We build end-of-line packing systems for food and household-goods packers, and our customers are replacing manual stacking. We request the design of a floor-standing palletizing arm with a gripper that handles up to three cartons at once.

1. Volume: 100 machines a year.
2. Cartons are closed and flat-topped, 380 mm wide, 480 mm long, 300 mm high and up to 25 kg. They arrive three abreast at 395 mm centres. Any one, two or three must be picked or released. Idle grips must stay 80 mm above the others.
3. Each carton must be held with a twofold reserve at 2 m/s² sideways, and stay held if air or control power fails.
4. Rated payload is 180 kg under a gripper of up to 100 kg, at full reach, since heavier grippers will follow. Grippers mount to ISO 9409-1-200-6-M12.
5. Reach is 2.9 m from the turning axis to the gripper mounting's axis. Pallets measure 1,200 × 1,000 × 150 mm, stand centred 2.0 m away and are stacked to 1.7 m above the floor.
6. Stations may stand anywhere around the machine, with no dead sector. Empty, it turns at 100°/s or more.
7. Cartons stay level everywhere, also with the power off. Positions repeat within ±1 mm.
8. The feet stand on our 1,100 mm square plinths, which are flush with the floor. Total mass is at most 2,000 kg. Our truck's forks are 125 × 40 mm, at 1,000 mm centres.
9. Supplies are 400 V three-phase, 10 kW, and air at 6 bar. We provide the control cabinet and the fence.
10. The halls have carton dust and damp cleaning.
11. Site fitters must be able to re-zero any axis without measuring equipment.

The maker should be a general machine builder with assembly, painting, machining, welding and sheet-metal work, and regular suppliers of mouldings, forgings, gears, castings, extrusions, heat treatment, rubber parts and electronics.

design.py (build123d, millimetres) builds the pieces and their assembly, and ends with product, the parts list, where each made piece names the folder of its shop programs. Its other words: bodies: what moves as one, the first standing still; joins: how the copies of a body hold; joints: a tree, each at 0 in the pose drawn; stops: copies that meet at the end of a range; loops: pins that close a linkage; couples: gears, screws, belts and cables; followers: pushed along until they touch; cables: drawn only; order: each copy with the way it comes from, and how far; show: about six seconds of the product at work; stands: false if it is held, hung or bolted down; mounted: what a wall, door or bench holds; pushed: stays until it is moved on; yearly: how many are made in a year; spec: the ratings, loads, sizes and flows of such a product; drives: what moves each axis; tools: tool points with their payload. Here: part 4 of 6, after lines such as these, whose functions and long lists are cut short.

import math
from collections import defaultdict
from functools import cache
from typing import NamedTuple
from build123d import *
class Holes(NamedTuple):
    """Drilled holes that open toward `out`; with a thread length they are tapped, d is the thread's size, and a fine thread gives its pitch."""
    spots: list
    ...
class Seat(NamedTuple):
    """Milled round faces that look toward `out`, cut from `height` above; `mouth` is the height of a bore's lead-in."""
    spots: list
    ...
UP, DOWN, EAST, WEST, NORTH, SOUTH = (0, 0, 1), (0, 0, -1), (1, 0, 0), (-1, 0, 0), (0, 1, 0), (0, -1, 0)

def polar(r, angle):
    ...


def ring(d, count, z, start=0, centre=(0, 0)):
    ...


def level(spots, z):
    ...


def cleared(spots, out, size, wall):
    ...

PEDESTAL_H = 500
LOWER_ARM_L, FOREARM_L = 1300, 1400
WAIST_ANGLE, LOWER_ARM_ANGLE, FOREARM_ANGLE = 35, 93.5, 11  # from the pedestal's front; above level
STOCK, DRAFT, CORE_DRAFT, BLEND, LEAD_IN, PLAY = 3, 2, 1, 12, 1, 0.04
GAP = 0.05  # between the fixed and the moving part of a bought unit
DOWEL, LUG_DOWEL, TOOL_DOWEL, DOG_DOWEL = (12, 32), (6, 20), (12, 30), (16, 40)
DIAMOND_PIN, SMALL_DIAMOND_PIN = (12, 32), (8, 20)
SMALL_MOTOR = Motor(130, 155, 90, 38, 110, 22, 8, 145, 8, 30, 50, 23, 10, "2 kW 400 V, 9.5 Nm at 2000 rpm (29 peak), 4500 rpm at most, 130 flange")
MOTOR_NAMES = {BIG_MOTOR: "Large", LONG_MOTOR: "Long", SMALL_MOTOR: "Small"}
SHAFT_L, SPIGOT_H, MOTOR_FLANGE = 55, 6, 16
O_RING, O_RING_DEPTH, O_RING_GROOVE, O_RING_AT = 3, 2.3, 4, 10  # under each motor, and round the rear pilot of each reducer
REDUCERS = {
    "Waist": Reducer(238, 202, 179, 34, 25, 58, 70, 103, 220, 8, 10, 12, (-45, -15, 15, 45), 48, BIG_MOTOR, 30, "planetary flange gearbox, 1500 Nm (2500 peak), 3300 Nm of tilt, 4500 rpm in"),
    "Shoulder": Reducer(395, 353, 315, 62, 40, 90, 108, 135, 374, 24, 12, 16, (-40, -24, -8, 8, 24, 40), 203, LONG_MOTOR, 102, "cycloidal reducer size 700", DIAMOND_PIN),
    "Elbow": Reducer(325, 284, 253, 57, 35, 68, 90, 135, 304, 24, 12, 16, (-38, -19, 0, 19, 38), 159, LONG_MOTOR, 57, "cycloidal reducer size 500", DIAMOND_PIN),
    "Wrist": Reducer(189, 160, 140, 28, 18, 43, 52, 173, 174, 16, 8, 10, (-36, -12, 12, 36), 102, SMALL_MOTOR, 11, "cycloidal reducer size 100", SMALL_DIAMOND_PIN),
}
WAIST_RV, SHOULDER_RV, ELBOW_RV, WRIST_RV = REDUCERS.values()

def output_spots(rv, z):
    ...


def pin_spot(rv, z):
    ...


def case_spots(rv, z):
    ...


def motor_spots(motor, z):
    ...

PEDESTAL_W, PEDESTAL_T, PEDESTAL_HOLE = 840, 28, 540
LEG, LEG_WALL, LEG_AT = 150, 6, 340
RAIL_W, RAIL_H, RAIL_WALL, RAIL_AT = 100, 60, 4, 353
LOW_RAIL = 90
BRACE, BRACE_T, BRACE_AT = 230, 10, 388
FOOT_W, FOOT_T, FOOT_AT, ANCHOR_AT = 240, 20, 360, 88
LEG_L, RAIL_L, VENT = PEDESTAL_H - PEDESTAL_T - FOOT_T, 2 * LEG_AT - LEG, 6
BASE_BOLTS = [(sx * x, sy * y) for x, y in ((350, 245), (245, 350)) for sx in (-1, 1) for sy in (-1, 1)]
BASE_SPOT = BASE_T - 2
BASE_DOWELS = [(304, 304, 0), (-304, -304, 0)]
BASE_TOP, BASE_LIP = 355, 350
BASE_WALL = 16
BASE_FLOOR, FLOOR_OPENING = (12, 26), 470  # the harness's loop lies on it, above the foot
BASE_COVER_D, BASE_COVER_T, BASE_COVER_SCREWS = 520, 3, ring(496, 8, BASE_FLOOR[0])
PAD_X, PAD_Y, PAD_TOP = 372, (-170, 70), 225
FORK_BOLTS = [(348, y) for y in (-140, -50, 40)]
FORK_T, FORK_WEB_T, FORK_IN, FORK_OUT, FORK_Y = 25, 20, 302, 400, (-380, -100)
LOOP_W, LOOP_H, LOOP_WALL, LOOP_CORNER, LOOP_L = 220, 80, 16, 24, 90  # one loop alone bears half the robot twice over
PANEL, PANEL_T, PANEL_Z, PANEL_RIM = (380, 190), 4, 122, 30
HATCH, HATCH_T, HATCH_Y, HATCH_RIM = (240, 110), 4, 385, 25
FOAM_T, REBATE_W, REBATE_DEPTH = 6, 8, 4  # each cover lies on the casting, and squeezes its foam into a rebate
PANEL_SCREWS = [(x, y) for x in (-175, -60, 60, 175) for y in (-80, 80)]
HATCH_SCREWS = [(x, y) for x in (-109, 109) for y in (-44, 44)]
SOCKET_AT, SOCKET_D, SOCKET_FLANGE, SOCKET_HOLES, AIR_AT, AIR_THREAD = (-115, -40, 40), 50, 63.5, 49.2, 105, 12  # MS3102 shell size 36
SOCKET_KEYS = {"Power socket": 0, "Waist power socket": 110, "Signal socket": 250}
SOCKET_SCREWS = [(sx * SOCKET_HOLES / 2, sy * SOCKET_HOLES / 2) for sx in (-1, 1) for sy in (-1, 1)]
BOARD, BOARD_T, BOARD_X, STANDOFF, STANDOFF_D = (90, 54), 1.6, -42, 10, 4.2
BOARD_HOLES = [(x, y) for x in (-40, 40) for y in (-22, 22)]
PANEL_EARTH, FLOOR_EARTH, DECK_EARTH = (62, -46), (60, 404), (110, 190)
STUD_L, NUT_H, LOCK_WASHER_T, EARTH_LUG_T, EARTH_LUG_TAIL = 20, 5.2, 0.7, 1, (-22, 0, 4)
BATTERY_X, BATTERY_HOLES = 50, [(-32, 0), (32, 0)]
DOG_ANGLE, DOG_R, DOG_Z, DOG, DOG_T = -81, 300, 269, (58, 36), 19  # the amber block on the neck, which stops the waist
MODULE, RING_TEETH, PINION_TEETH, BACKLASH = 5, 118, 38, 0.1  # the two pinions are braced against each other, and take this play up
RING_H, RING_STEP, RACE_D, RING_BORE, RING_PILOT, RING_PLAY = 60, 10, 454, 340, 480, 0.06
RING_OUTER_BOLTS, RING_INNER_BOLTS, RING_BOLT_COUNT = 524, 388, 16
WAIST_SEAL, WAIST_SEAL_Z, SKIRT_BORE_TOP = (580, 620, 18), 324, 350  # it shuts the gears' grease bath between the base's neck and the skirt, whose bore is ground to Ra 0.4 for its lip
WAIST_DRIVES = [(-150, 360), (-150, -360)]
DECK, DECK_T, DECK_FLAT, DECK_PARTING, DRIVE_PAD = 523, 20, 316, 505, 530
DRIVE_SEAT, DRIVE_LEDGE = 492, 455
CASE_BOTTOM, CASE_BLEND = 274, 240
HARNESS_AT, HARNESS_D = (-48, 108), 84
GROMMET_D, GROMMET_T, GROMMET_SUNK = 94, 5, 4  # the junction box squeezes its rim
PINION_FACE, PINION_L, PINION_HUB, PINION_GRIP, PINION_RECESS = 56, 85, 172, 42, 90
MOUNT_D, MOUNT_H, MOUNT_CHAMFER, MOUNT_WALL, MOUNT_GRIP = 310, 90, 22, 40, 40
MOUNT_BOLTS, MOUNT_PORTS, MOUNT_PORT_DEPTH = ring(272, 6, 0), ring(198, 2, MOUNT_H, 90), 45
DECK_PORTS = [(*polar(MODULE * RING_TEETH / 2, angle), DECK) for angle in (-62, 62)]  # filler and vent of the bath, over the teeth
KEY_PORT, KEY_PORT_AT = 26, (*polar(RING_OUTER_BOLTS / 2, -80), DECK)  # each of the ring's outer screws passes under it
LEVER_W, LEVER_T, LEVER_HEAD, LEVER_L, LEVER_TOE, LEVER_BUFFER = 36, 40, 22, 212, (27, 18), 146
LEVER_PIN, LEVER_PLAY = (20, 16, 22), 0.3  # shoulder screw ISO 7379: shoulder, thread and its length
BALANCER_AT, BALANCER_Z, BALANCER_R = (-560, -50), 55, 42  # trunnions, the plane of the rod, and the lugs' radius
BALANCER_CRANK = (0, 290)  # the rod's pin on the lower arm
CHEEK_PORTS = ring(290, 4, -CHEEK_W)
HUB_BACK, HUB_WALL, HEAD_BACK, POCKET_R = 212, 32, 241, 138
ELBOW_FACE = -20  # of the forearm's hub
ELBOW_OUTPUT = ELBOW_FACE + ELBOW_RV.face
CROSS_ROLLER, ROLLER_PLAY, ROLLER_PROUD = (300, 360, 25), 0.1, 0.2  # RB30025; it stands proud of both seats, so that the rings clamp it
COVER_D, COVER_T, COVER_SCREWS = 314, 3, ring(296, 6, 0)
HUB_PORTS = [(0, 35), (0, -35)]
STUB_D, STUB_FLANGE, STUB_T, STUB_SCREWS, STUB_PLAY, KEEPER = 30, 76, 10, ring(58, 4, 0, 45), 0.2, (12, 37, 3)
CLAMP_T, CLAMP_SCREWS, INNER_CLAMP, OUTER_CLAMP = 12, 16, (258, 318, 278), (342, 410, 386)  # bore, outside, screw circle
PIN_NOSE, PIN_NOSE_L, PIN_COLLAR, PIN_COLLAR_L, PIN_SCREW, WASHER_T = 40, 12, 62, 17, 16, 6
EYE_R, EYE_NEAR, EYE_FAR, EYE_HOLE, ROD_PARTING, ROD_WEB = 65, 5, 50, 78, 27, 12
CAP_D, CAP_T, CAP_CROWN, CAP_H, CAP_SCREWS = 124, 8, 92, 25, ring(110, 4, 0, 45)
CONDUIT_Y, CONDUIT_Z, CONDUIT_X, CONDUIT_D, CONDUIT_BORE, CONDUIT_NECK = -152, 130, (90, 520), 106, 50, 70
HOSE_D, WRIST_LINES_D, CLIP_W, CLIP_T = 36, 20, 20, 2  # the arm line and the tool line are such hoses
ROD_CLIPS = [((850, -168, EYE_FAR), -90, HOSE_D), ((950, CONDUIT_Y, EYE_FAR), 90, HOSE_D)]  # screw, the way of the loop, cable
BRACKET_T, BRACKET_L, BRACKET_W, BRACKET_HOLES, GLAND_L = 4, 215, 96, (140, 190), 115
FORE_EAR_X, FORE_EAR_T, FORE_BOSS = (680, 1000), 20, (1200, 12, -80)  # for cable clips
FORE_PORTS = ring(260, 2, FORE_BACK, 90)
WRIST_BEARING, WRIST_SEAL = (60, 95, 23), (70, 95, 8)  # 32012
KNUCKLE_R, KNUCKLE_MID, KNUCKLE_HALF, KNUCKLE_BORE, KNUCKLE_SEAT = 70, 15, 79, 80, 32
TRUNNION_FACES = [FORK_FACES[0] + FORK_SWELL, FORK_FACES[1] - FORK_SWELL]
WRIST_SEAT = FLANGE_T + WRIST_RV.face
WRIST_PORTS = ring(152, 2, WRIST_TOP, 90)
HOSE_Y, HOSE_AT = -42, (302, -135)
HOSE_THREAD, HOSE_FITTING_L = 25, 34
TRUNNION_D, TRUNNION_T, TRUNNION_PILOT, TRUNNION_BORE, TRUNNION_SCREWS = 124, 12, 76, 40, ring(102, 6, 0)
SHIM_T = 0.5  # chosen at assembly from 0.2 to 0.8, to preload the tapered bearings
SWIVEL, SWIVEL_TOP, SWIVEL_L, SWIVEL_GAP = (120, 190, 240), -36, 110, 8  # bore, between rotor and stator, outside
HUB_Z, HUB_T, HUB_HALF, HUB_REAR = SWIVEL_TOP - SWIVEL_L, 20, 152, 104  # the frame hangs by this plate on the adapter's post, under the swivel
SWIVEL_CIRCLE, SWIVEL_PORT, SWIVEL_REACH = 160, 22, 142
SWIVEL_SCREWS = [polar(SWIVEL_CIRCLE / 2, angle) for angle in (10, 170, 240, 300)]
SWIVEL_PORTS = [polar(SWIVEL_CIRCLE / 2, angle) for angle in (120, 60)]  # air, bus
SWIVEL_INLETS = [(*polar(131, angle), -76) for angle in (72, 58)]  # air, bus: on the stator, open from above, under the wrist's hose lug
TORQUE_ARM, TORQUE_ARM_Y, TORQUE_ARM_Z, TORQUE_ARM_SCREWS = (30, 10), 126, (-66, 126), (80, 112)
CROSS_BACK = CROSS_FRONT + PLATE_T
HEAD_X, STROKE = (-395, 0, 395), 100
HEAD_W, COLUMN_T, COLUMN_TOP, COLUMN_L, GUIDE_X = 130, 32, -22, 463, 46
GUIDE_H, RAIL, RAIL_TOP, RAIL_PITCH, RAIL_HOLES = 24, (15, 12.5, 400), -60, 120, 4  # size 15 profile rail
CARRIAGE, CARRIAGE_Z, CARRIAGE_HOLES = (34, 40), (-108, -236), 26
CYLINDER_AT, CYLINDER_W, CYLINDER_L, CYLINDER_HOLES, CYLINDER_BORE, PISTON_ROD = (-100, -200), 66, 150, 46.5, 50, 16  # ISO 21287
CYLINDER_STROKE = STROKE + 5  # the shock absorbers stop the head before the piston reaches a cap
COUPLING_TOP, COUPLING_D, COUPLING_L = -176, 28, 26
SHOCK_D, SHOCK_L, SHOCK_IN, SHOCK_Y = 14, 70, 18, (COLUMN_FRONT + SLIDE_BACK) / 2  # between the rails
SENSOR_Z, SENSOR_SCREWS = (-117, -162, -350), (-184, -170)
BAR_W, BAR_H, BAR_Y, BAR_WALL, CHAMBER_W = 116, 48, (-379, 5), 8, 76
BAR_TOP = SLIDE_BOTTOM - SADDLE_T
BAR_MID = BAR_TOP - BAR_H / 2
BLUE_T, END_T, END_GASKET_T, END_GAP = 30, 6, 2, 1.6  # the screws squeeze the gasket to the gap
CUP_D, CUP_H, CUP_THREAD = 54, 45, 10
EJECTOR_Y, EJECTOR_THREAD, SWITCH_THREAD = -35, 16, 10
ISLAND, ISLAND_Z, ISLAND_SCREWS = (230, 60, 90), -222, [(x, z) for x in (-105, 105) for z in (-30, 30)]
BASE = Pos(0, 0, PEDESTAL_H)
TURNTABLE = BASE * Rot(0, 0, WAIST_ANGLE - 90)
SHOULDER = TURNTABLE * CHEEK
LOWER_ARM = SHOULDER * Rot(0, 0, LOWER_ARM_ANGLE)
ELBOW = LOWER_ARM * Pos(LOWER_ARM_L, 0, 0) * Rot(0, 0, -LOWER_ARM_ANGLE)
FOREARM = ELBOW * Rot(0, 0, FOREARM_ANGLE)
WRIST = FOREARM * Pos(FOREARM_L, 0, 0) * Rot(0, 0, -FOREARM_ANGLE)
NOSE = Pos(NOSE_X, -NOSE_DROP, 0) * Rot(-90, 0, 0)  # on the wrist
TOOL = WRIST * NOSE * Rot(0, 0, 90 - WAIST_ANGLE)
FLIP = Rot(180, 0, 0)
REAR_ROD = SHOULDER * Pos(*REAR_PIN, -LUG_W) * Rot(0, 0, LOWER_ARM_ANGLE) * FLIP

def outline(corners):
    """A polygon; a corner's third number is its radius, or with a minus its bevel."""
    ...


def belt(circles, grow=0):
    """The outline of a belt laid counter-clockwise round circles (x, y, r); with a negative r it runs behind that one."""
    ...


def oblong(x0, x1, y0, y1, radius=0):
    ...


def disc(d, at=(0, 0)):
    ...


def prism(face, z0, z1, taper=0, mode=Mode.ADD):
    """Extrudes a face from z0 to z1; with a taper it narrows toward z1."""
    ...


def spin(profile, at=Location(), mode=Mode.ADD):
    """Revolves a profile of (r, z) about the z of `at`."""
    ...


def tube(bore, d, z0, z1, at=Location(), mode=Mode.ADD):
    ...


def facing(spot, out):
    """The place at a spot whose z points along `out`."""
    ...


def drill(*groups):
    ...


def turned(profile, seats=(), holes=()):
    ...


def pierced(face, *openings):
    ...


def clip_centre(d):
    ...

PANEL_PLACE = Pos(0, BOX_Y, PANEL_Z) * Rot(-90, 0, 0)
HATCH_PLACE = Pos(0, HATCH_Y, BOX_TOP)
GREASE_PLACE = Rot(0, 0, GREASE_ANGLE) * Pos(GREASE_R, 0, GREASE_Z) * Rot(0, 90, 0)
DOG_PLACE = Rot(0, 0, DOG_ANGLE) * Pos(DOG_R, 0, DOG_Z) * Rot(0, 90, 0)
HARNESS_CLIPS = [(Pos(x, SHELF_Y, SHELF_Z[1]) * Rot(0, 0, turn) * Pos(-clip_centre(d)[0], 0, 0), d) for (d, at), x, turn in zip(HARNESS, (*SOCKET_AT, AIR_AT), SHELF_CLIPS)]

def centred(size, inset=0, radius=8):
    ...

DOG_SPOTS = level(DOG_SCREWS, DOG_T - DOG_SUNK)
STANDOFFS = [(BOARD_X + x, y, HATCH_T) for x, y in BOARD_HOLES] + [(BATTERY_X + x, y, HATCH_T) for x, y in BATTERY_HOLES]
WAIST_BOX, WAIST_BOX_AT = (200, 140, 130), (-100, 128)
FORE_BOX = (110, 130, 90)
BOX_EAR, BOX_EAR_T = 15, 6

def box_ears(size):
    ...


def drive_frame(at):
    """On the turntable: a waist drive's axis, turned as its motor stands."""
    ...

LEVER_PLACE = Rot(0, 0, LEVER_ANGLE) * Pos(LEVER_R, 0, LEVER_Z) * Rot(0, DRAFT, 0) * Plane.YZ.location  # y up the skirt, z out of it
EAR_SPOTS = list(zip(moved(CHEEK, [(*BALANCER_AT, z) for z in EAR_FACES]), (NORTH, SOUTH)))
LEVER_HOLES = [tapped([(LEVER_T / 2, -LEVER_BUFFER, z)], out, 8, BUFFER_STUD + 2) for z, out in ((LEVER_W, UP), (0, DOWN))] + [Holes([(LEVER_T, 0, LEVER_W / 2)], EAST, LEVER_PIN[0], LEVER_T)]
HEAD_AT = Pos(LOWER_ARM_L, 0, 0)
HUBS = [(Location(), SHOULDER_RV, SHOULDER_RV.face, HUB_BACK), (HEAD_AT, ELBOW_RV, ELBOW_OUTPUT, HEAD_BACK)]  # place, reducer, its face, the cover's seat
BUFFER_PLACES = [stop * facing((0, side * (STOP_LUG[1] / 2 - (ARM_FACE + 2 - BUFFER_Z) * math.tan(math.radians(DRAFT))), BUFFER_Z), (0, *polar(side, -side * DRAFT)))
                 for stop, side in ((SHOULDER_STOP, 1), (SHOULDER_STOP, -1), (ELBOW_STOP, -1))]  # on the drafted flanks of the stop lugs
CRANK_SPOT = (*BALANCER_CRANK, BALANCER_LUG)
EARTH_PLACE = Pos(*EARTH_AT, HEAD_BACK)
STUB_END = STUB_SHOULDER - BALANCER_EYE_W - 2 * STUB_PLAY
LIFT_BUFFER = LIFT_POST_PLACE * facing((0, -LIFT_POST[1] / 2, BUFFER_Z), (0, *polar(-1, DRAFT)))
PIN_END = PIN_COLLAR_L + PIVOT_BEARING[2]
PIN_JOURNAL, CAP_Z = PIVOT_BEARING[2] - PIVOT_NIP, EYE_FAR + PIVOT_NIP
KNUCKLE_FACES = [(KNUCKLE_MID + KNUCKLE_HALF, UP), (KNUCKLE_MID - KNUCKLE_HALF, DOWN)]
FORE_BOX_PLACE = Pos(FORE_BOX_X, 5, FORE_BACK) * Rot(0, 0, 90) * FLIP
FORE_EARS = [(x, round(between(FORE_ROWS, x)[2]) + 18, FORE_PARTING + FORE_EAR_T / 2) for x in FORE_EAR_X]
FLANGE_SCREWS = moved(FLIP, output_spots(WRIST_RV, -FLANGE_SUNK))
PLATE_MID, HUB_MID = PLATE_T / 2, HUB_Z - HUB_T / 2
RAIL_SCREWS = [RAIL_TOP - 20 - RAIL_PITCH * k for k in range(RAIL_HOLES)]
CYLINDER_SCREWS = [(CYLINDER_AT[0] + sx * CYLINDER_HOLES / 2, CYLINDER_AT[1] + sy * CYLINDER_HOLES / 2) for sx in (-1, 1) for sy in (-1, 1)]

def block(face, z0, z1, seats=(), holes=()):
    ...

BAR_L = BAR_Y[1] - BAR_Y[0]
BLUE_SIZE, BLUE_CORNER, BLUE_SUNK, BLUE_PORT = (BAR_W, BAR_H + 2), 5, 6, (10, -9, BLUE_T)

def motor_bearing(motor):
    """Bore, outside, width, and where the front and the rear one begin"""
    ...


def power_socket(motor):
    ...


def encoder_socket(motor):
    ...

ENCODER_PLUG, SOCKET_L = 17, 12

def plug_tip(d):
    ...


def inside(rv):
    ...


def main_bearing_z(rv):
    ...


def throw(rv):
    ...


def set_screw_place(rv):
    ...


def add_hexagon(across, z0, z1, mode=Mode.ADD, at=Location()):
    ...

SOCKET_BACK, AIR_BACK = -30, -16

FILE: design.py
def make_base_socket(key):
    """Each has its own insert and its own key position, so that no plug fits another's socket (EN 60204-1)"""
    with BuildPart() as part:
        prism(centred((SOCKET_FLANGE,) * 2, radius=5), 0, 3)
        spin([(0, SOCKET_BACK), (SOCKET_D / 2, SOCKET_BACK), (SOCKET_D / 2, 3), (27, 3), (27, 22), (23, 22), (23, 8), (0, 8)])
        prism(Rot(0, 0, key) * oblong(-1.5, 1.5, 20.5, 24), 8, 22)
        drill(cleared(level(SOCKET_SCREWS, 3), UP, 4, 3))
    return part.part


def make_air_coupling():
    with BuildPart() as part:
        spin([(4, AIR_BACK), (AIR_THREAD / 2, AIR_BACK), (AIR_THREAD / 2, 0), (9, 0), (9, 12), (6, 12), (6, 32), (4, 32)])
        add_hexagon(22, 0, 8)
        tube(0, 8, 0, 8, mode=Mode.SUBTRACT)
    return part.part


def make_coupling_nut():
    with BuildPart() as part:
        add_hexagon(18, 0, 6)
        tube(0, AIR_THREAD, 0, 6, mode=Mode.SUBTRACT)
    return part.part


def make_battery():
    with BuildPart() as part:
        prism(centred((74, 20), radius=3), 0, 2)
        prism(centred((54, 34), radius=4), 0, 18)
        drill(cleared(level(BATTERY_HOLES, 2), UP, 3, 2))
    return part.part


def make_earth_clamp():
    with BuildPart() as part:
        prism(oblong(-28, 22, -15, 15, 4), 0, 5)
        prism(oblong(-28, -8, -15, 15, 4), 5, 24)
        drill(cleared([(0, 0, 5)], UP, 6, 5))
    return part.part


def make_cable_clip(d):
    """Its screw stands on the origin, and the cable runs along y"""
    x, _, z = clip_centre(d)
    with BuildPart() as part:
        prism(oblong(-10, x, -CLIP_W / 2, CLIP_W / 2), 0, CLIP_T)
        tube(d, d + 5, -CLIP_W / 2, CLIP_W / 2, facing((x, 0, z), NORTH))
        drill(cleared([(0, 0, CLIP_T)], UP, 8, CLIP_T))
    return part.part


CONDUIT_L, NECK_L = CONDUIT_X[1] - CONDUIT_X[0] - BRACKET_T, 24


def make_conduit():
    """Protector rings below, a smooth sleeve above, and a threaded neck at each end."""
    r, neck, bore = CONDUIT_D / 2, CONDUIT_NECK / 2, CONDUIT_BORE / 2
    rings = [corner for k in range(5) for corner in ((r, 42 * k + 2, 4), (r, 42 * k + 26, 4), (r - 9, 42 * k + 30), (r - 9, 42 * k + 40))]
    return turned([(bore, -NECK_L), (neck, -NECK_L), (neck, 0), (r - 9, 0), *rings, (r, 214, 3), (r, CONDUIT_L, 6), (neck, CONDUIT_L), (neck, CONDUIT_L + NECK_L), (bore, CONDUIT_L + NECK_L)])


GLAND_SCREW, GLAND_SCREW_DEPTH = [(-28, 48, 40)], 27


def make_conduit_gland():
    """The cap of its cable clamp has a screw and a sight slot."""
    with BuildPart() as part:
        spin([(CONDUIT_NECK / 2, 0), (46, 0), (46, 36), (42, 40), (42, 62), (48, 66), (48, GLAND_L - 14, 6), (34, GLAND_L), (CONDUIT_BORE / 2, GLAND_L), (CONDUIT_BORE / 2, NECK_L), (CONDUIT_NECK / 2, NECK_L)])
        prism(pierced(oblong(-46, 46, 2, GLAND_SCREW[0][1], 6), disc(CONDUIT_BORE)), NECK_L, GLAND_L - 8)
        extrude(Plane.XZ.offset(-GLAND_SCREW[0][1]) * oblong(16, 34, 48, 100, 8), 20, mode=Mode.SUBTRACT)
        drill(Holes(GLAND_SCREW, NORTH, 10, GLAND_SCREW_DEPTH, GLAND_SCREW_DEPTH))
    return part.part


def make_hose_fitting():
    """It grips the tool line, and leads its air tube and its bus cable through the lug, down to the swivel's inlets."""
    with BuildPart() as part:
        spin([(0, -12), (HOSE_THREAD / 2, -12), (HOSE_THREAD / 2, 0), (16, 0), (16, 6), (HOSE_D / 2 + 4, 6), (HOSE_D / 2 + 4, HOSE_FITTING_L, 2), (0, HOSE_FITTING_L)])
        add_hexagon(46, 6, 15)
        tube(0, 20, -12, 10, mode=Mode.SUBTRACT)
        tube(0, HOSE_D, 10, HOSE_FITTING_L, mode=Mode.SUBTRACT)
    return part.part


SWIVEL_RIDGE = (SWIVEL[1] / 2 - 4, SWIVEL_TOP - 58, SWIVEL_TOP - 46)  # its ball rows: how far they reach in, and their heights
PUSH_IN, BUS_SOCKET, BUS_PLUG_L = (10, 18, 22), (12, 10), 42  # for the air tube: tube, outside, length; M12 socket: thread, length
OUTLETS = level(SWIVEL_PORTS, HUB_Z - HUB_T)  # on stubs that pass through the hub plate


def add_swivel_ports(spots, out):
    """A push-in fitting for the air tube, and a keyed socket for the bus."""
    air, bus = [facing(spot, out) for spot in spots]
    tube(PUSH_IN[0], PUSH_IN[1], 0, PUSH_IN[2], air)
    tube(0, 8, -12, 0, air, Mode.SUBTRACT)
    tube(0, BUS_SOCKET[0], 0, BUS_SOCKET[1], bus)


def make_swivel_rotor():
    r, (reach, z0, z1) = SWIVEL[1] / 2 - GAP, SWIVEL_RIDGE
    with BuildPart() as part:
        spin([(SWIVEL[0] / 2, HUB_Z), (r, HUB_Z), (r, z0 - GAP), (reach - GAP, z0 - GAP), (reach - GAP, z1 + GAP), (r, z1 + GAP), (r, SWIVEL_TOP), (SWIVEL[0] / 2, SWIVEL_TOP, -LEAD_IN)])
        for spot in OUTLETS:
            tube(0, SWIVEL_PORT - 2, 0, HUB_T, Pos(*spot))
        add_swivel_ports(OUTLETS, DOWN)
        drill(Holes(level(SWIVEL_SCREWS, HUB_Z), DOWN, 6, 14, 14))
    return part.part


def make_swivel_stator():
    """The plastic jaws of its fork take the torque arm, which keeps it from turning"""
    r, rim, (reach, z0, z1), floor = SWIVEL[1] / 2, SWIVEL[2] / 2, SWIVEL_RIDGE, HUB_Z + SWIVEL_GAP
    slot, fork, ledge = TORQUE_ARM[0] / 2 + 0.1, TORQUE_ARM_Z[0] - 2, SWIVEL_INLETS[0][2]
    with BuildPart() as part:
        spin([(r, floor), (rim, floor, -2), (rim, SWIVEL_TOP, -2), (r, SWIVEL_TOP), (r, z1), (reach, z1), (reach, z0), (r, z0)])
        prism(pierced(oblong(-slot - 12, slot + 12, rim - 10, TORQUE_ARM_Y + TORQUE_ARM[1] + 4, 3), oblong(-slot, slot, rim + 1, 2 * rim)), fork, fork + 24)
        prism(belt([(x, y, SWIVEL_REACH - math.hypot(x, y)) for x, y, z in SWIVEL_INLETS[::-1]] + [(*polar(rim - 8, 65), 12)]), ledge - 30, ledge)
        add_swivel_ports(SWIVEL_INLETS, UP)
    return part.part


def make_bus_plug():
    thread, length = BUS_SOCKET
    return turned([(thread / 2, 0), (7.5, 0), (7.5, 28), (5, BUS_PLUG_L), (0, BUS_PLUG_L), (0, length), (thread / 2, length)])


# ---------------------------------------------------------------- bought: the tool's guides, air parts and sensors

def guide_waist(grow=0):
    """Section of the rail, its foot on y = 0 and its head toward -y."""
    x, h = RAIL[0] / 2 + grow, RAIL[1] + grow
    side = [(x, 0), (x, -5 - grow), (x - 2, -6 - grow), (x - 2, -8 + grow), (x, -9 + grow), (x, -h)]
    return outline(side + [(-u, v) for u, v in side[::-1]])


RAIL_SUNK = 5.3


def make_guide_rail():
    spots = [(0, RAIL_SUNK - RAIL[1], z) for z in RAIL_SCREWS]
    return block(guide_waist(), RAIL_TOP - RAIL[2], RAIL_TOP, [Seat(spots, SOUTH, 7.5, 0, RAIL_SUNK)], [cleared(spots, SOUTH, 4, RAIL[1] - RAIL_SUNK)])


CARRIAGE_SPOTS = [(side * CARRIAGE_HOLES / 2, -GUIDE_H, 0) for side in (-1, 1)]


def make_carriage():
    with BuildPart() as part:
        prism(oblong(-CARRIAGE[0] / 2, CARRIAGE[0] / 2, -GUIDE_H, -4.5), -CARRIAGE[1] / 2, CARRIAGE[1] / 2)
        prism(guide_waist(GAP), -CARRIAGE[1] / 2, CARRIAGE[1] / 2, mode=Mode.SUBTRACT)
        drill(Holes(CARRIAGE_SPOTS, SOUTH, 4, 6, 6))
    return part.part


CYLINDER_END, CYLINDER_THREAD = 12, 16
PISTON_L, PISTON_TOP = CYLINDER_L - CYLINDER_STROKE - 2 * CYLINDER_END, -CYLINDER_END - (CYLINDER_STROKE - STROKE) / 2
CYLINDER_PORTS = [(-CYLINDER_W / 2, 0, z) for z in (-8, 8 - CYLINDER_L)]
AIR_PORT, THROTTLE_L = (9.73, 7, 0.907), 22  # G1/8: diameter, length, pitch
CYLINDER_SPOTS = [(x - CYLINDER_AT[0], y - CYLINDER_AT[1], 0) for x, y in CYLINDER_SCREWS]


def make_cylinder_barrel():
    with BuildPart() as part:
        prism(centred((CYLINDER_W,) * 2, radius=5), -CYLINDER_L, 0)
        for port in CYLINDER_PORTS:
            tube(0, AIR_PORT[0], -AIR_PORT[1], 0, facing(port, WEST), Mode.SUBTRACT)
            tube(0, 4, -12, 0, facing(port, WEST), Mode.SUBTRACT)
        tube(0, CYLINDER_BORE, CYLINDER_END - CYLINDER_L, -CYLINDER_END, mode=Mode.SUBTRACT)
        tube(0, CYLINDER_BORE - 6, 6 - CYLINDER_L, -6, mode=Mode.SUBTRACT)
        tube(0, PISTON_ROD + 2 * GAP, -CYLINDER_L, -CYLINDER_END, mode=Mode.SUBTRACT)
        drill(Holes(CYLINDER_SPOTS, UP, 8, CYLINDER_THREAD, CYLINDER_THREAD))
    return part.part


ROD_END = COUPLING_TOP - COLUMN_TOP


def make_cylinder_rod():
    r, piston = PISTON_ROD / 2, CYLINDER_BORE / 2 - GAP
    return turned([(5, ROD_END), (r, ROD_END), (r, PISTON_TOP - PISTON_L), (piston, PISTON_TOP - PISTON_L), (piston, PISTON_TOP), (0, PISTON_TOP), (0, ROD_END + CYLINDER_THREAD), (5, ROD_END + CYLINDER_THREAD)])


def make_throttle_valve():
    r, stem_l = AIR_PORT[0] / 2, AIR_PORT[1] - 1
    with BuildPart() as part:
        spin([(0, -stem_l), (r, -stem_l), (r, 0), (7, 0), (7, 14), (5.5, 14), (5.5, THROTTLE_L), (0, THROTTLE_L)])
        tube(0, 8, 0, 16, facing((0, 0, 8), NORTH))
        tube(0, 4, -stem_l, THROTTLE_L, mode=Mode.SUBTRACT)
    return part.part


def make_floating_coupling():
    """Its stud can shift and tilt in its body, but is drawn in one with it"""
    r, floor = COUPLING_D / 2, CYLINDER_THREAD - COUPLING_L
    return turned([(5, -COUPLING_L), (r, -COUPLING_L), (r, -6), (8, -4), (8, 0), (5, 0), (5, CYLINDER_THREAD - 2), (0, CYLINDER_THREAD - 2), (0, floor), (5, floor)])


def make_shock_absorber():
    """With its lock nut. Its plunger is drawn pushed home"""
    with BuildPart() as part:
        tube(0, SHOCK_D, -SHOCK_IN, SHOCK_L - SHOCK_IN)
        add_hexagon(17, 0, 6)
    return part.part


SENSOR_T, SENSOR_TAIL = 19, (14, -176, -10)


def make_proximity_switch():
    return block(outline([(0, -206), (SENSOR_T - 6, -206), (SENSOR_T, -194), (SENSOR_T, -163), (0, -163)]), -10, 10, holes=[cleared([(SENSOR_T, y, 0) for y in SENSOR_SCREWS], EAST, 3, SENSOR_T)])


def make_suction_cup():
    """Three folds above the lip, on a hollow stem."""
    r, folds = CUP_D / 2, (-8, -14, -20, -26, -32, -38)
    skin = [(r - (1 if k % 2 == 0 else 7), z) for k, z in enumerate(folds)]
    return turned([(3, BAR_WALL - 1), (CUP_THREAD / 2, BAR_WALL - 1), (CUP_THREAD / 2, 0), (r - 6, 0), *skin, (r, -CUP_H), (r - 2, -CUP_H), *[(x - 2.5, z) for x, z in skin[::-1]], (r - 8, -5), (3, -5)])


EJECTOR_INLET, BLOW_INLET, SWITCH_TAIL = (0, 34, 88), (0, 34, 16), (14, 0, 22)


def make_ejector():
    """Air enters at the top, blows through the nozzles, draws from the stem and leaves by the silencer.
    A non-return flap above the blow-off inlet shuts the stem when the jet stops; it is not drawn"""
    with BuildPart() as part:
        prism(centred((46, 46), radius=6), 0, 100)
        tube(0, EJECTOR_THREAD, 1 - BAR_WALL, 0)
        for inlet in (EJECTOR_INLET, BLOW_INLET):
            tube(0, 14, -12, 0, facing(inlet, NORTH))
            tube(0, 5, -34, 0, facing(inlet, NORTH), Mode.SUBTRACT)
        tube(0, 30, -26, 0, facing((0, -48, 40), SOUTH))
        tube(0, 8, 1 - BAR_WALL, EJECTOR_INLET[2] + 3, mode=Mode.SUBTRACT)
        tube(0, 6, -48, 0, facing((0, -48, 40), SOUTH), Mode.SUBTRACT)
    return part.part


def make_vacuum_switch():
    return turned([(2, -8), (SWITCH_THREAD / 2, -8), (SWITCH_THREAD / 2, 0), (14, 0), (14, 58, 4), (0, 58), (0, 4), (2, 4)])


ISLAND_AIR = [(-88 + 16 * k, ISLAND[1] / 2, -ISLAND[2] / 2 - 10) for k in range(12)]
ISLAND_INPUTS = [(-70 + 28 * k, ISLAND[1] + 10, z) for k in range(6) for z in (-6, -30)]
ISLAND_SUPPLY = [(x, ISLAND[1] + 10, 26) for x in (-30, 30)]


def make_valve_island():
    with BuildPart() as part:
        prism(oblong(-ISLAND[0] / 2, ISLAND[0] / 2, 0, 6), -ISLAND[2] / 2, ISLAND[2] / 2)
        prism(oblong(20 - ISLAND[0] / 2, ISLAND[0] / 2 - 20, 6, ISLAND[1]), -ISLAND[2] / 2, ISLAND[2] / 2)
        for spots, out, d in ((ISLAND_AIR, DOWN, 13), (ISLAND_INPUTS, NORTH, 10), (ISLAND_SUPPLY, NORTH, 18)):
            for spot in spots:
                tube(d - 5, d, -10, 0, facing(spot, out))
        drill(cleared([(x, 6, z) for x, z in ISLAND_SCREWS], NORTH, 5, 6))
    return part.part


# ---------------------------------------------------------------- where each copy stands, and when it goes on

PLACES, BODIES, JOINS, SCREWS = defaultdict(list), defaultdict(list), [], set()


def point(frame, spot=(0, 0, 0)):
    return [round(v, 3) for v in (frame * Pos(*spot)).position]


def way(frame, out=UP):
    return [round(v, 6) for v in ((frame * Pos(*out)).position - frame.position).normalized()]


def put(piece, body, *places):
    """Stands copies of a piece on a body, and gives their names."""
    names = [f"{piece}-{len(PLACES[piece]) + k + 1}" for k in range(len(places))]
    PLACES[piece] += places
    BODIES[body] += names
    return names


def step(names, frame, out, travel):
    return {"put": names, "from": way(frame, out), "travel": travel}


def fit(piece, body, *places, out=UP, travel=100):
    """A step that brings copies in from `out`, as the first of them sees it."""
    return step(put(piece, body, *places), places[0], out, travel)


def screwed(size, length, body, frame, spots, out):
    SCREWS.add((size, length))
    return fit(f"Screw M{size}x{length}", body, *[frame * facing(spot, out) for spot in spots], travel=length + 10)


def plugged(body, frame, spots, out):
    return fit("Grease plug", body, *[frame * facing(spot, out) for spot in spots], travel=20)


def clipped(body, place, d, out=UP, travel=60):
    return [fit(f"Cable clip {d}", body, place, out=out, travel=travel), screwed(8, 16, body, place, [(0, 0, CLIP_T)], UP)]


def aside(name, steps, frame, out, travel):
    """Builds a group on the bench, and brings it in."""
    return [{"group": name, "steps": steps}, step([f"@{name}"], frame, out, travel)]


def routed(straight, frame, *moves):
    """A step whose way in has corners."""
    return {"put": straight["put"], "path": [[round(v, 3) for v in (frame * Pos(*move)).position - frame.position] for move in moves]}


def last(piece):
    return f"{piece}-{len(PLACES[piece])}"


def join(kind, piece, *others):
    JOINS.extend([piece, other, kind] for other in others)


DOWEL_NAMES = {TOOL_DOWEL: "Dowel", **{size: f"Dowel {size[0]}x{size[1]}" for size in (DOWEL, LUG_DOWEL, DOG_DOWEL)}}
DIAMOND_NAMES = {size: f"Diamond pin {size[0]}x{size[1]}" for size in (DIAMOND_PIN, SMALL_DIAMOND_PIN)}


def dowelled(size, body, frame, spots, out, holder, depth=0):
    """Presses dowels into the last copy of `holder`, half-way or so deep."""
    dowels = fit(DOWEL_NAMES[size], body, *[frame * facing(spot, out) * Pos(0, 0, -(depth or size[1] / 2)) for spot in spots], travel=size[1] + 10)
    join("press", last(holder), *dowels["put"])
    return dowels


def clocked(size, body, frame, spot, holder):
    """Presses a diamond pin half-way into the last copy of `holder`, its lands across the radius."""
    pin = fit(DIAMOND_NAMES[size], body, frame * Plane(spot, x_dir=spot[:2], z_dir=UP).location * Pos(0, 0, -size[1] / 2), travel=size[1] + 10)
    join("press", last(holder), *pin["put"])
    return pin


def build_pedestal():
    corners, top = [Rot(0, 0, 90 * k) for k in range(4)], PEDESTAL_H - PEDESTAL_T
    feet = fit("Pedestal foot", "ground", *[turn * Pos(FOOT_AT, FOOT_AT, 0) for turn in corners])
    legs = fit("Pedestal leg", "ground", *[turn * Pos(LEG_AT, LEG_AT, FOOT_T) for turn in corners])
    rails = fit("Pedestal rail", "ground", *[turn * Pos(RAIL_AT, RAIL_L / 2, z) * Rot(90, 0, 0) for z in (LOW_RAIL, top - RAIL_H / 2) for turn in corners], out=NORTH, travel=PEDESTAL_H)
    braces = []
    for k, turn in enumerate(corners):
        places = [turn * Plane((BRACE_AT - side * BRACE_T / 2, side * RAIL_L / 2, top - RAIL_H), x_dir=(0, -side, 0), z_dir=(side, 0, 0)).location for side in (1, -1)]
        braces.append(step(put("Pedestal brace", "ground", *places), turn, EAST, 100))
        for brace, leg in zip(braces[-1]["put"], (legs["put"][k], legs["put"][k - 1])):
            join("weld", brace, leg, rails["put"][4 + k])
            join("weld", leg, rails["put"][k], rails["put"][4 + k])
        join("weld", feet["put"][k], legs["put"][k])
    deck = fit("Pedestal top", "ground", Pos(0, 0, top))
    join("weld", last("Pedestal top"), *legs["put"], *rails["put"][4:])
    return [feet, legs, rails, *braces, deck, dowelled(DOWEL, "ground", BASE, BASE_DOWELS, UP, "Pedestal top")]


def build_fork(side):
    """The left one is the right one's pieces, welded the other way round."""
    place = BASE * (Pos(0, 0, PAD_TOP) if side > 0 else Pos(0, 0, PAD_TOP + FORK_T) * Rot(0, 180, 0))
    steps = [fit("Fork plate", "ground", place),
             step(put("Fork web", "ground", BASE * Plane.YZ.offset(side * (FORK_OUT - FORK_WEB_T / 2) - FORK_WEB_T / 2).location * Pos(0, PAD_TOP + FORK_T - LOOP_H, 0)), BASE, DOWN, 100),
             step(put("Fork loop", "ground", *[BASE * Pos(side * (FORK_OUT + LOOP_W / 2), y, PAD_TOP + FORK_T - LOOP_H / 2) * Rot(90, 0, 0) for y in (FORK_Y[0] + LOOP_L, FORK_Y[1])]), BASE, (side, 0, 0), 100)]
    join("weld", last("Fork web"), last("Fork plate"), *steps[-1]["put"])
    return [*aside(f"fork pocket {len(PLACES['Fork plate'])}", steps, BASE, UP, 200), screwed(16, 50, "ground", BASE, [(side * x, y, PAD_TOP + FORK_T) for x, y in FORK_BOLTS], UP)]


PANEL_FACE = BASE * PANEL_PLACE * Pos(0, 0, PANEL_T)
HATCH_FRAME = BASE * HATCH_PLACE
BOARD_FRAME = HATCH_FRAME * Pos(BOARD_X, 0, HATCH_T - STANDOFF) * FLIP
BATTERY_FRAME = HATCH_FRAME * Pos(BATTERY_X, 0, HATCH_T - STANDOFF) * FLIP
PANEL_EARTH_FRAME = PANEL_FACE * Pos(*PANEL_EARTH, -PANEL_T) * FLIP
FLOOR_EARTH_FRAME = BASE * Pos(*FLOOR_EARTH, BASE_WALL)
DECK_EARTH_FRAME = TURNTABLE * Pos(*DECK_EARTH, DECK)
EARTH_STACK = LOCK_WASHER_T + EARTH_LUG_T
STUD_LUGS = [PANEL_EARTH_FRAME, PANEL_EARTH_FRAME * Pos(0, 0, EARTH_STACK + NUT_H) * Rot(0, 0, 180)]  # the supply's earth lies under a nut of its own


def earthed(body, *lugs):
    """A toothed washer that bites through the paint, and the lugs on it."""
    return [fit("Lock washer", body, lugs[0], travel=30),
            *[fit("Earth lug", body, place * Pos(0, 0, LOCK_WASHER_T + k * EARTH_LUG_T), travel=30) for k, place in enumerate(lugs)]]


def build_base():
    panel = [fit("Connector panel", "ground", PANEL_FACE * Pos(0, 0, -PANEL_T)),
             *[fit(socket, "ground", PANEL_FACE * Pos(x, 0, 0)) for socket, x in zip(SOCKET_KEYS, SOCKET_AT)],
             screwed(4, 8, "ground", PANEL_FACE, [(at + x, y, 3) for at in SOCKET_AT for x, y in SOCKET_SCREWS], UP),
             fit("Air coupling", "ground", PANEL_FACE * Pos(AIR_AT, 0, 0)),
             fit("Coupling nut", "ground", PANEL_FACE * Pos(AIR_AT, 0, -PANEL_T) * FLIP, travel=30),
             fit("Earth stud", "ground", PANEL_EARTH_FRAME * Pos(0, 0, -PANEL_T), out=DOWN, travel=20),
             *[item for place in STUD_LUGS for item in (*earthed("ground", place), fit("Earth nut", "ground", place * Pos(0, 0, EARTH_STACK), travel=30))]]
    join("press", last("Connector panel"), last("Earth stud"))
    hatch = [fit("Battery hatch", "ground", HATCH_FRAME),
             fit("Standoff", "ground", *[HATCH_FRAME * Pos(*spot) * FLIP for spot in STANDOFFS], out=DOWN, travel=20),
             fit("Battery board", "ground", BOARD_FRAME),
             screwed(3, 6, "ground", BOARD_FRAME, level(BOARD_HOLES, BOARD_T), UP),
             fit("Encoder battery", "ground", BATTERY_FRAME),
             screwed(3, 6, "ground", BATTERY_FRAME, level(BATTERY_HOLES, 2), UP)]
    join("press", last("Battery hatch"), *hatch[1]["put"])
    return [fit("Base", "ground", BASE),
            *build_fork(1), *build_fork(-1),
            fit("Grease cup", "ground", BASE * GREASE_PLACE),
            dowelled(DOG_DOWEL, "ground", BASE * DOG_PLACE, [(0, 0, 0)], UP, "Base", DOG_DOWEL[1] - DOG_T),
            fit("Stop block", "ground", BASE * DOG_PLACE),
            screwed(10, 30, "ground", BASE * DOG_PLACE, DOG_SPOTS, UP),
            *earthed("ground", FLOOR_EARTH_FRAME, FLOOR_EARTH_FRAME * Rot(0, 0, 90)),
            screwed(6, 12, "ground", FLOOR_EARTH_FRAME, [(0, 0, EARTH_STACK + EARTH_LUG_T)], UP),
            *[item for place, d in HARNESS_CLIPS for item in clipped("ground", BASE * place, d, way(place.inverse(), NORTH), 200)],
            fit("Panel gasket", "ground", BASE * PANEL_PLACE * Pos(0, 0, -REBATE_DEPTH)),
            *aside("connector panel", panel, PANEL_FACE, UP, 100),
            screwed(6, 12, "ground", PANEL_FACE, level(PANEL_SCREWS, 0), UP),
            fit("Hatch gasket", "ground", HATCH_FRAME * Pos(0, 0, -REBATE_DEPTH), travel=200),
            *aside("battery hatch", hatch, BASE, UP, 200),
            screwed(6, 12, "ground", HATCH_FRAME, level(HATCH_SCREWS, HATCH_T), UP)]


DRIVES, PLUGS = {}, {}  # by motor: the copies that matter, and where its leads leave


def build_reducer(kind, case, carrier, on, moves):
    rv, s = REDUCERS[kind], inside(REDUCERS[kind])
    names = [*put(f"{kind} reducer case", on, case),
             *put(f"{kind} reducer bearing", on, *[case * Pos(0, 0, z) for z in main_bearing_z(rv)]),
             *put(f"{kind} reducer seal", on, case * Pos(0, 0, rv.front - 5)),
             *put(f"{kind} reducer ring", on, case * Pos(0, 0, O_RING_AT - rv.rear)),
             *put(f"{kind} reducer carrier", moves, carrier),
             *put(f"{kind} reducer {'planet' if rv is WAIST_RV else 'crank'}", moves, *[carrier * Pos(*at, 0) for at in s.shafts])]
    if rv is WAIST_RV:
        return [step(names, case, UP, 200)]
    names += put(f"{kind} reducer disc", moves, *[carrier * Pos(side * throw(rv), 0, s.disc_z + k * s.disc_t) for k, side in enumerate((1, -1))])
    return [step(names, case, UP, 200), clocked(rv.pin, moves, carrier, pin_spot(rv, rv.face), f"{kind} reducer carrier")]

def build_motor(name, kind, case, turn, body, leads):
    """A motor with the reducer's input gear on its shaft; `leads` are the ways in which its two plugs point."""
    rv, rotor = REDUCERS[kind], f"{name} rotor"
    motor, gear = rv.motor, case * Rot(0, 0, turn)
    at, size, flange = gear * Pos(0, 0, -rv.gap), MOTOR_NAMES[motor], "Small" if motor is SMALL_MOTOR else "Large"
    unit = [*put(f"{size} motor housing", body, at), *put(f"{size} motor stator", body, at), *put(f"{size} motor rotor", rotor, at),
            *put(f"{size} motor bearing", body, *[at * Pos(0, 0, z) for z in motor_bearing(motor)[3]]),
            *put(f"{size} motor brake", body, at), *put(f"{size} motor encoder", body, at)]
    steps = [step(unit, at, UP, 100),
             fit(f"{flange} O-ring", body, at * Pos(0, 0, O_RING_DEPTH / 2)),
             fit(f"{kind} input gear", rotor, gear),
             fit("Set screw", rotor, gear * set_screw_place(rv), travel=20)]
    DRIVES[name] = {"by": unit[1:3], "gear": [last(f"{kind} input gear"), last(f"{kind} reducer carrier")], "at": at}
    plugs = []
    for piece, lead, socket, d, heading in ((f"{flange} power plug", "power", power_socket(motor), motor.plug, leads[0]), ("Encoder plug", "encoder", encoder_socket(motor), ENCODER_PLUG, leads[1])):
        place = at * Plane(socket, x_dir=heading, z_dir=EAST).location
        plugs.append(fit(piece, body, place, travel=30))
        PLUGS[f"{name} {lead}"] = [body, point(place, plug_tip(d)), way(place, WEST)]
    return [*aside(f"{name} motor", steps, at, DOWN, 300),
            screwed(motor.screw, motor.screw_l, body, at, motor_spots(motor, -MOTOR_FLANGE), DOWN), *plugs]


def build_waist_drive(name, at):
    rv, frame, body = WAIST_RV, TURNTABLE * drive_frame(at), f"{name} pinion"
    case, centre = frame * Pos(0, 0, DRIVE_SEAT + rv.flange) * FLIP, frame.position
    bearing = math.degrees(math.atan2(centre.Y, centre.X))
    mesh = bearing + 180 + (180 + bearing * RING_TEETH) / PINION_TEETH
    pinion = Pos(centre) * Rot(0, 0, mesh) * Pos(0, 0, DRIVE_SEAT + rv.flange - rv.face) * FLIP
    unit = [*build_reducer("Waist", case, pinion * Pos(0, 0, -rv.face), "turntable", body),
            fit("Waist pinion", body, pinion),
            screwed(rv.output_screw, 60, body, pinion, output_spots(rv, PINION_GRIP), UP)]
    rearward = (0, -math.copysign(1, at[1]), 0)
    return [*aside(f"{name} reducer", unit, frame, UP, 400),
            screwed(rv.case_screw, 45, "turntable", frame, case_spots(rv, DRIVE_SEAT + rv.flange), UP),
            fit("Waist motor mount", "turntable", frame * Pos(0, 0, DRIVE_PAD), travel=200),
            screwed(10, 60, "turntable", frame, level(MOUNT_BOLTS, DRIVE_PAD + MOUNT_GRIP), UP),
            plugged("turntable", frame * Pos(0, 0, DRIVE_PAD), MOUNT_PORTS, UP),
            *build_motor(name, "Waist", case, 0, "turntable", (rearward, rearward))]


WAIST_BOX_FRAME = TURNTABLE * Pos(*WAIST_BOX_AT, DECK)


def build_stop_lever():
    pin = TURNTABLE * LEVER_PLACE
    place = pin * Plane((LEVER_W / 2, 0, LEVER_PLAY / 2), x_dir=UP, z_dir=WEST).location
    lever = [fit("Stop lever", "stop lever", place), *[fit("Buffer", "stop lever", place * facing(holes.spots[0], holes.out), travel=30) for holes in LEVER_HOLES[:2]]]
    return [*aside("stop lever", lever, pin, UP, 150), fit("Shoulder screw", "turntable", pin)]


def build_waist():
    """Base, slewing ring and turntable are joined on trestles, where the ring's inner screws are open from below."""
    seat = BASE * Pos(0, 0, BASE_TOP)
    turntable = [fit("Turntable", "turntable", TURNTABLE),
                 plugged("turntable", TURNTABLE, level(WAIST_DRIVES, CASE_BOTTOM), DOWN),
                 *earthed("turntable", DECK_EARTH_FRAME),
                 screwed(6, 12, "turntable", DECK_EARTH_FRAME, [(0, 0, EARTH_STACK)], UP),
                 fit("Harness grommet", "turntable", TURNTABLE * Pos(*HARNESS_AT, DECK - GROMMET_SUNK))]
    join("press", last("Harness grommet"), last("Turntable"))
    bench = [*build_base(), fit("Waist seal", "ground", BASE * Pos(0, 0, WAIST_SEAL_Z)),
             step(put("Slewing ring gear", "ground", seat) + put("Slewing ring race", "turntable", seat * Rot(0, 0, WAIST_ANGLE - 90)), seat, UP, 100),
             screwed(16, 90, "ground", seat, ring(RING_OUTER_BOLTS, RING_BOLT_COUNT, RING_H), UP),
             *aside("turntable", turntable, BASE, UP, 300),
             screwed(16, 90, "turntable", TURNTABLE, ring(RING_INNER_BOLTS, RING_BOLT_COUNT, BASE_TOP + RING_STEP), DOWN),
             fit("Base cover", "ground", BASE * Pos(0, 0, BASE_FLOOR[0] - BASE_COVER_T), out=DOWN),
             screwed(6, 12, "ground", BASE, level(BASE_COVER_SCREWS, BASE_FLOOR[0] - BASE_COVER_T), DOWN)]
    join("press", last("Base"), last("Waist seal"))
    return [*aside("base and turntable", bench, BASE, UP, 100),
            *[routed(screwed(20, 60, "ground", BASE, [(x, y, BASE_SPOT) for x, y in BASE_BOLTS if x * side > 0], UP), BASE, (0, 0, 70), (400 * side, 0, 0)) for side in (1, -1)],
            plugged("turntable", TURNTABLE, DECK_PORTS, UP),
            fit("Key plug", "turntable", TURNTABLE * Pos(*KEY_PORT_AT), travel=30),
            *build_stop_lever(),
            fit("Waist junction box", "turntable", WAIST_BOX_FRAME, out=(0, 1, 2), travel=300),
            screwed(8, 20, "turntable", WAIST_BOX_FRAME, level(box_ears(WAIST_BOX), BOX_EAR_T), UP),
            *build_waist_drive("left", WAIST_DRIVES[0]), *build_waist_drive("right", WAIST_DRIVES[1])]


def close_hub(at, rv, face, back):
    """Screws the lower arm to a carrier, and covers the screws."""
    frame = LOWER_ARM * at
    return [screwed(rv.output_screw, 60, "lower arm", frame, output_spots(rv, face + HUB_WALL), UP),
            plugged("lower arm", frame, level(HUB_PORTS, face + HUB_WALL + STOCK), UP),
            fit("Hub cover", "lower arm", frame * Pos(0, 0, back)),
            screwed(6, 12, "lower arm", frame, level(COVER_SCREWS, back + COVER_T), UP)]


def build_shoulder():
    rv, clamp = SHOULDER_RV, LOWER_ARM * EARTH_PLACE
    arm = [fit("Lower arm", "lower arm", LOWER_ARM),
           *[fit("Buffer", "lower arm", LOWER_ARM * place, travel=30) for place in BUFFER_PLACES],
           fit("Earth clamp", "lower arm", clamp), screwed(6, 12, "lower arm", clamp, [(0, 0, 5)], UP)]
    return [*build_reducer("Shoulder", SHOULDER, LOWER_ARM, "turntable", "lower arm"),
            screwed(rv.case_screw, 60, "turntable", SHOULDER, case_spots(rv, rv.flange), UP),
            {"group": "lower arm", "steps": arm}, routed({"put": ["@lower arm"]}, LOWER_ARM, (0, 0, 130), (800, 0, 0)),
            *close_hub(*HUBS[0]),
            plugged("turntable", SHOULDER, CHEEK_PORTS, DOWN),
            *build_motor("shoulder", "Shoulder", SHOULDER, 180, "turntable", (NORTH, NORTH))]


BALANCER_REACH = (Rot(0, 0, LOWER_ARM_ANGLE) * Pos(*BALANCER_CRANK, 0)).position - Vector(BALANCER_AT)
BALANCER = SHOULDER * Plane((*BALANCER_AT, BALANCER_Z), x_dir=UP, z_dir=BALANCER_REACH).location
BALANCER_END = BALANCER * Pos(0, 0, BALANCER_REACH.length)


def build_balancer():
    """It goes in with the arm upright, where it is shortest, and is charged afterwards."""
    steps, crank = [step(put("Balancer barrel", "balancer", BALANCER) + put("Balancer rod", "balancer rod", BALANCER_END), BALANCER, DOWN, 400)], LOWER_ARM * facing(CRANK_SPOT, UP)
    for body, place in [*[("turntable", TURNTABLE * facing(*ear)) for ear in EAR_SPOTS], ("lower arm", crank)]:
        steps += [fit("Balancer pin", body, place, travel=80), screwed(6, 20, body, place, level(STUB_SCREWS, STUB_T), UP)]
    keeper = crank * Pos(0, 0, STUB_END) * FLIP
    return [*steps, step(put("Keeper washer", "lower arm", keeper), SHOULDER, NORTH, 100), screwed(KEEPER[0], 25, "lower arm", keeper, [(0, 0, KEEPER[2])], UP)]


def build_bearing(piece, place, inner, outer, out=UP):
    return step(put(f"{piece} inner ring", inner, place) + put(f"{piece} outer ring", outer, place), place, out, 100)


FORE_BOX_FRAME = FOREARM * FORE_BOX_PLACE
FORE_CLIPS = [(Pos(*spot) * Rot(0, 0, 90), HOSE_D) for spot in FORE_EARS] + [(Pos(*FORE_BOSS) * Rot(0, 0, 90) * FLIP, WRIST_LINES_D)]


def build_elbow():
    rv, head, case, under = ELBOW_RV, LOWER_ARM * HEAD_AT, FOREARM * Pos(0, 0, ELBOW_FACE), ELBOW_OUTPUT - ROLLER_PROUD - CLAMP_T
    elbow_plate = [fit("Elbow plate", "elbow plate", ELBOW),
                   fit("Buffer", "elbow plate", ELBOW * LIFT_BUFFER, travel=30),
                   build_bearing("Elbow bearing", ELBOW * Pos(0, 0, under + CLAMP_T), "lower arm", "elbow plate", DOWN),
                   fit("Outer clamp ring", "elbow plate", ELBOW * Pos(0, 0, under), out=DOWN),
                   screwed(8, 25, "elbow plate", ELBOW, ring(OUTER_CLAMP[2], CLAMP_SCREWS, under), DOWN)]
    forearm = [fit("Forearm", "forearm", FOREARM),
               *build_reducer("Elbow", case, head * Pos(0, 0, ELBOW_FACE), "forearm", "lower arm"),
               screwed(rv.case_screw, 65, "forearm", case, case_spots(rv, rv.flange), UP),
               plugged("forearm", FOREARM, FORE_PORTS, DOWN),
               fit("Elbow junction box", "forearm", FORE_BOX_FRAME),
               screwed(8, 16, "forearm", FORE_BOX_FRAME, level(box_ears(FORE_BOX), BOX_EAR_T), UP)]
    for place, d in FORE_CLIPS:
        forearm += clipped("forearm", FOREARM * place, d)
    for z, out in KNUCKLE_FACES:
        seat = FOREARM * facing((FOREARM_L, 0, z), out)
        forearm += [build_bearing("Wrist bearing", seat * Pos(0, 0, -KNUCKLE_SEAT), "wrist", "forearm"), fit("Wrist seal", "forearm", seat * Pos(0, 0, -WRIST_SEAL[2]))]
        join("press", last("Forearm"), last("Wrist seal"))
    return [*aside("elbow plate", elbow_plate, ELBOW, DOWN, 500),
            fit("Inner clamp ring", "lower arm", head * Pos(0, 0, under), out=DOWN, travel=200),
            screwed(8, 25, "lower arm", head, ring(INNER_CLAMP[2], CLAMP_SCREWS, under), DOWN),
            *aside("forearm", forearm, FOREARM, DOWN, 600),
            *close_hub(*HUBS[1]),
            *build_motor("elbow", "Elbow", case, 90, "forearm", (SOUTH, SOUTH))]


def build_wrist():
    rv, seat = WRIST_RV, Pos(0, 0, WRIST_SEAT) * FLIP
    case = WRIST * NOSE * seat
    wrist = [fit("Wrist", "wrist", WRIST),
             plugged("wrist", WRIST * NOSE, WRIST_PORTS, UP),
             fit("Hose fitting", "wrist", WRIST * facing((HOSE_AT[0], HOSE_Y, HOSE_AT[1]), NORTH), travel=30),
             *build_reducer("Wrist", case, TOOL * seat, "wrist", "tool"),
             screwed(rv.case_screw, 40, "wrist", case, case_spots(rv, rv.flange), UP),
             fit("Tool flange", "tool", TOOL, out=DOWN),
             screwed(rv.output_screw, 25, "tool", TOOL, FLANGE_SCREWS, DOWN)]
    steps = aside("wrist", wrist, WRIST, EAST, 400)
    for z, out in zip(TRUNNION_FACES, (UP, DOWN)):
        place = WRIST * Pos(0, 0, z) * (FLIP if out is DOWN else Location()) * Pos(0, 0, SHIM_T)
        steps += [fit("Trunnion shim", "wrist", place * Pos(0, 0, -SHIM_T), travel=20), fit("Wrist trunnion", "wrist", place), screwed(8, 30, "wrist", place, level(TRUNNION_SCREWS, TRUNNION_T), UP)]
    return steps + build_motor("wrist", "Wrist", case, 0, "wrist", (DOWN, SOUTH))


def build_rod(piece, body, frame, length, holders, fittings=list):
    """A levelling rod with a bearing in each eye, on a pin in each of the two bodies that hold it."""
    eyes = [(frame * Pos(end, 0, 0), holder) for end, holder in zip((0, length), holders)]
    steps, rod = [], [fit(piece, body, frame)]
    for eye, holder in eyes:
        steps.append(fit("Rod pin", holder, eye))
        rod.append(build_bearing("Rod bearing", eye * Pos(0, 0, PIN_COLLAR_L), holder, body))
        join("press", last("Rod pin"), last("Rod bearing inner ring"))
        join("press", last(piece), last("Rod bearing outer ring"))
    steps += aside(body, rod + fittings(), frame, UP, 100)
    for eye, holder in eyes:
        screw_l = 100 if holder == "wrist" else 90  # more thread in aluminium
        steps += [fit("Pin washer", holder, eye * Pos(0, 0, PIN_END), travel=40), screwed(PIN_SCREW, screw_l, holder, eye, [(0, 0, PIN_END + WASHER_T)], UP),
                  fit("Eye cap", body, eye * Pos(0, 0, CAP_Z), travel=40), screwed(6, 20, body, eye, level(CAP_SCREWS, CAP_Z + CAP_T), UP)]
    return steps


REAR_CLIPS = [(Pos(*spot) * Rot(0, 0, turn), d) for spot, turn, d in ROD_CLIPS]
CONDUIT_FRAME = REAR_ROD * Pos(CONDUIT_X[0], CONDUIT_Y, CONDUIT_Z) * Rot(0, 90, 0)


def build_conduit():
    bracket = lambda x, out: [fit("Conduit bracket", "rear rod", REAR_ROD * Pos(x, CONDUIT_Y, EYE_FAR), out=out),
                              screwed(8, 16, "rear rod", REAR_ROD, [(x + hole, CONDUIT_Y, EYE_FAR + BRACKET_T) for hole in BRACKET_HOLES], UP)]
    gland = lambda place: [fit("Conduit gland", "rear rod", place, travel=40), screwed(10, 25, "rear rod", place, GLAND_SCREW, NORTH)]
    return [*bracket(CONDUIT_X[0], UP), fit("Conduit", "rear rod", CONDUIT_FRAME), *bracket(CONDUIT_X[1], EAST),
            *gland(CONDUIT_FRAME * Pos(0, 0, -BRACKET_T) * Rot(0, 180, 0)), *gland(CONDUIT_FRAME * Pos(0, 0, CONDUIT_L + BRACKET_T)),
            *[item for place, d in REAR_CLIPS for item in clipped("rear rod", REAR_ROD * place, d)]]


def upright(y):
    """A plate across the tool, its back at y."""
    return Pos(0, y, 0) * Rot(90, 0, 0)


def edgewise(x, y, z):
    """A gusset whose square corner is at (x, y, z)."""
    return Pos(x - PLATE_MID, y, z) * Plane.YZ.location


ISLAND_FRAME = TOOL * Pos(0, CROSS_BACK, ISLAND_Z)
BAR_PLACE = Pos(0, BAR_Y[1], BAR_MID) * Rot(90, 0, 0)
BLUE_PLACE = BAR_PLACE * Pos(0, 0, BAR_L + END_GAP)
SWITCH_PLACE = BLUE_PLACE * Pos(0, BLUE_SIZE[1] / 2, BLUE_T / 2) * Rot(-90, 0, 0)
EJECTOR_PLACE = Pos(0, EJECTOR_Y, BAR_TOP)
HEADS = {name: TOOL * Pos(x, 0, 0) for name, x in zip(("first head", "second head", "third head"), HEAD_X)}
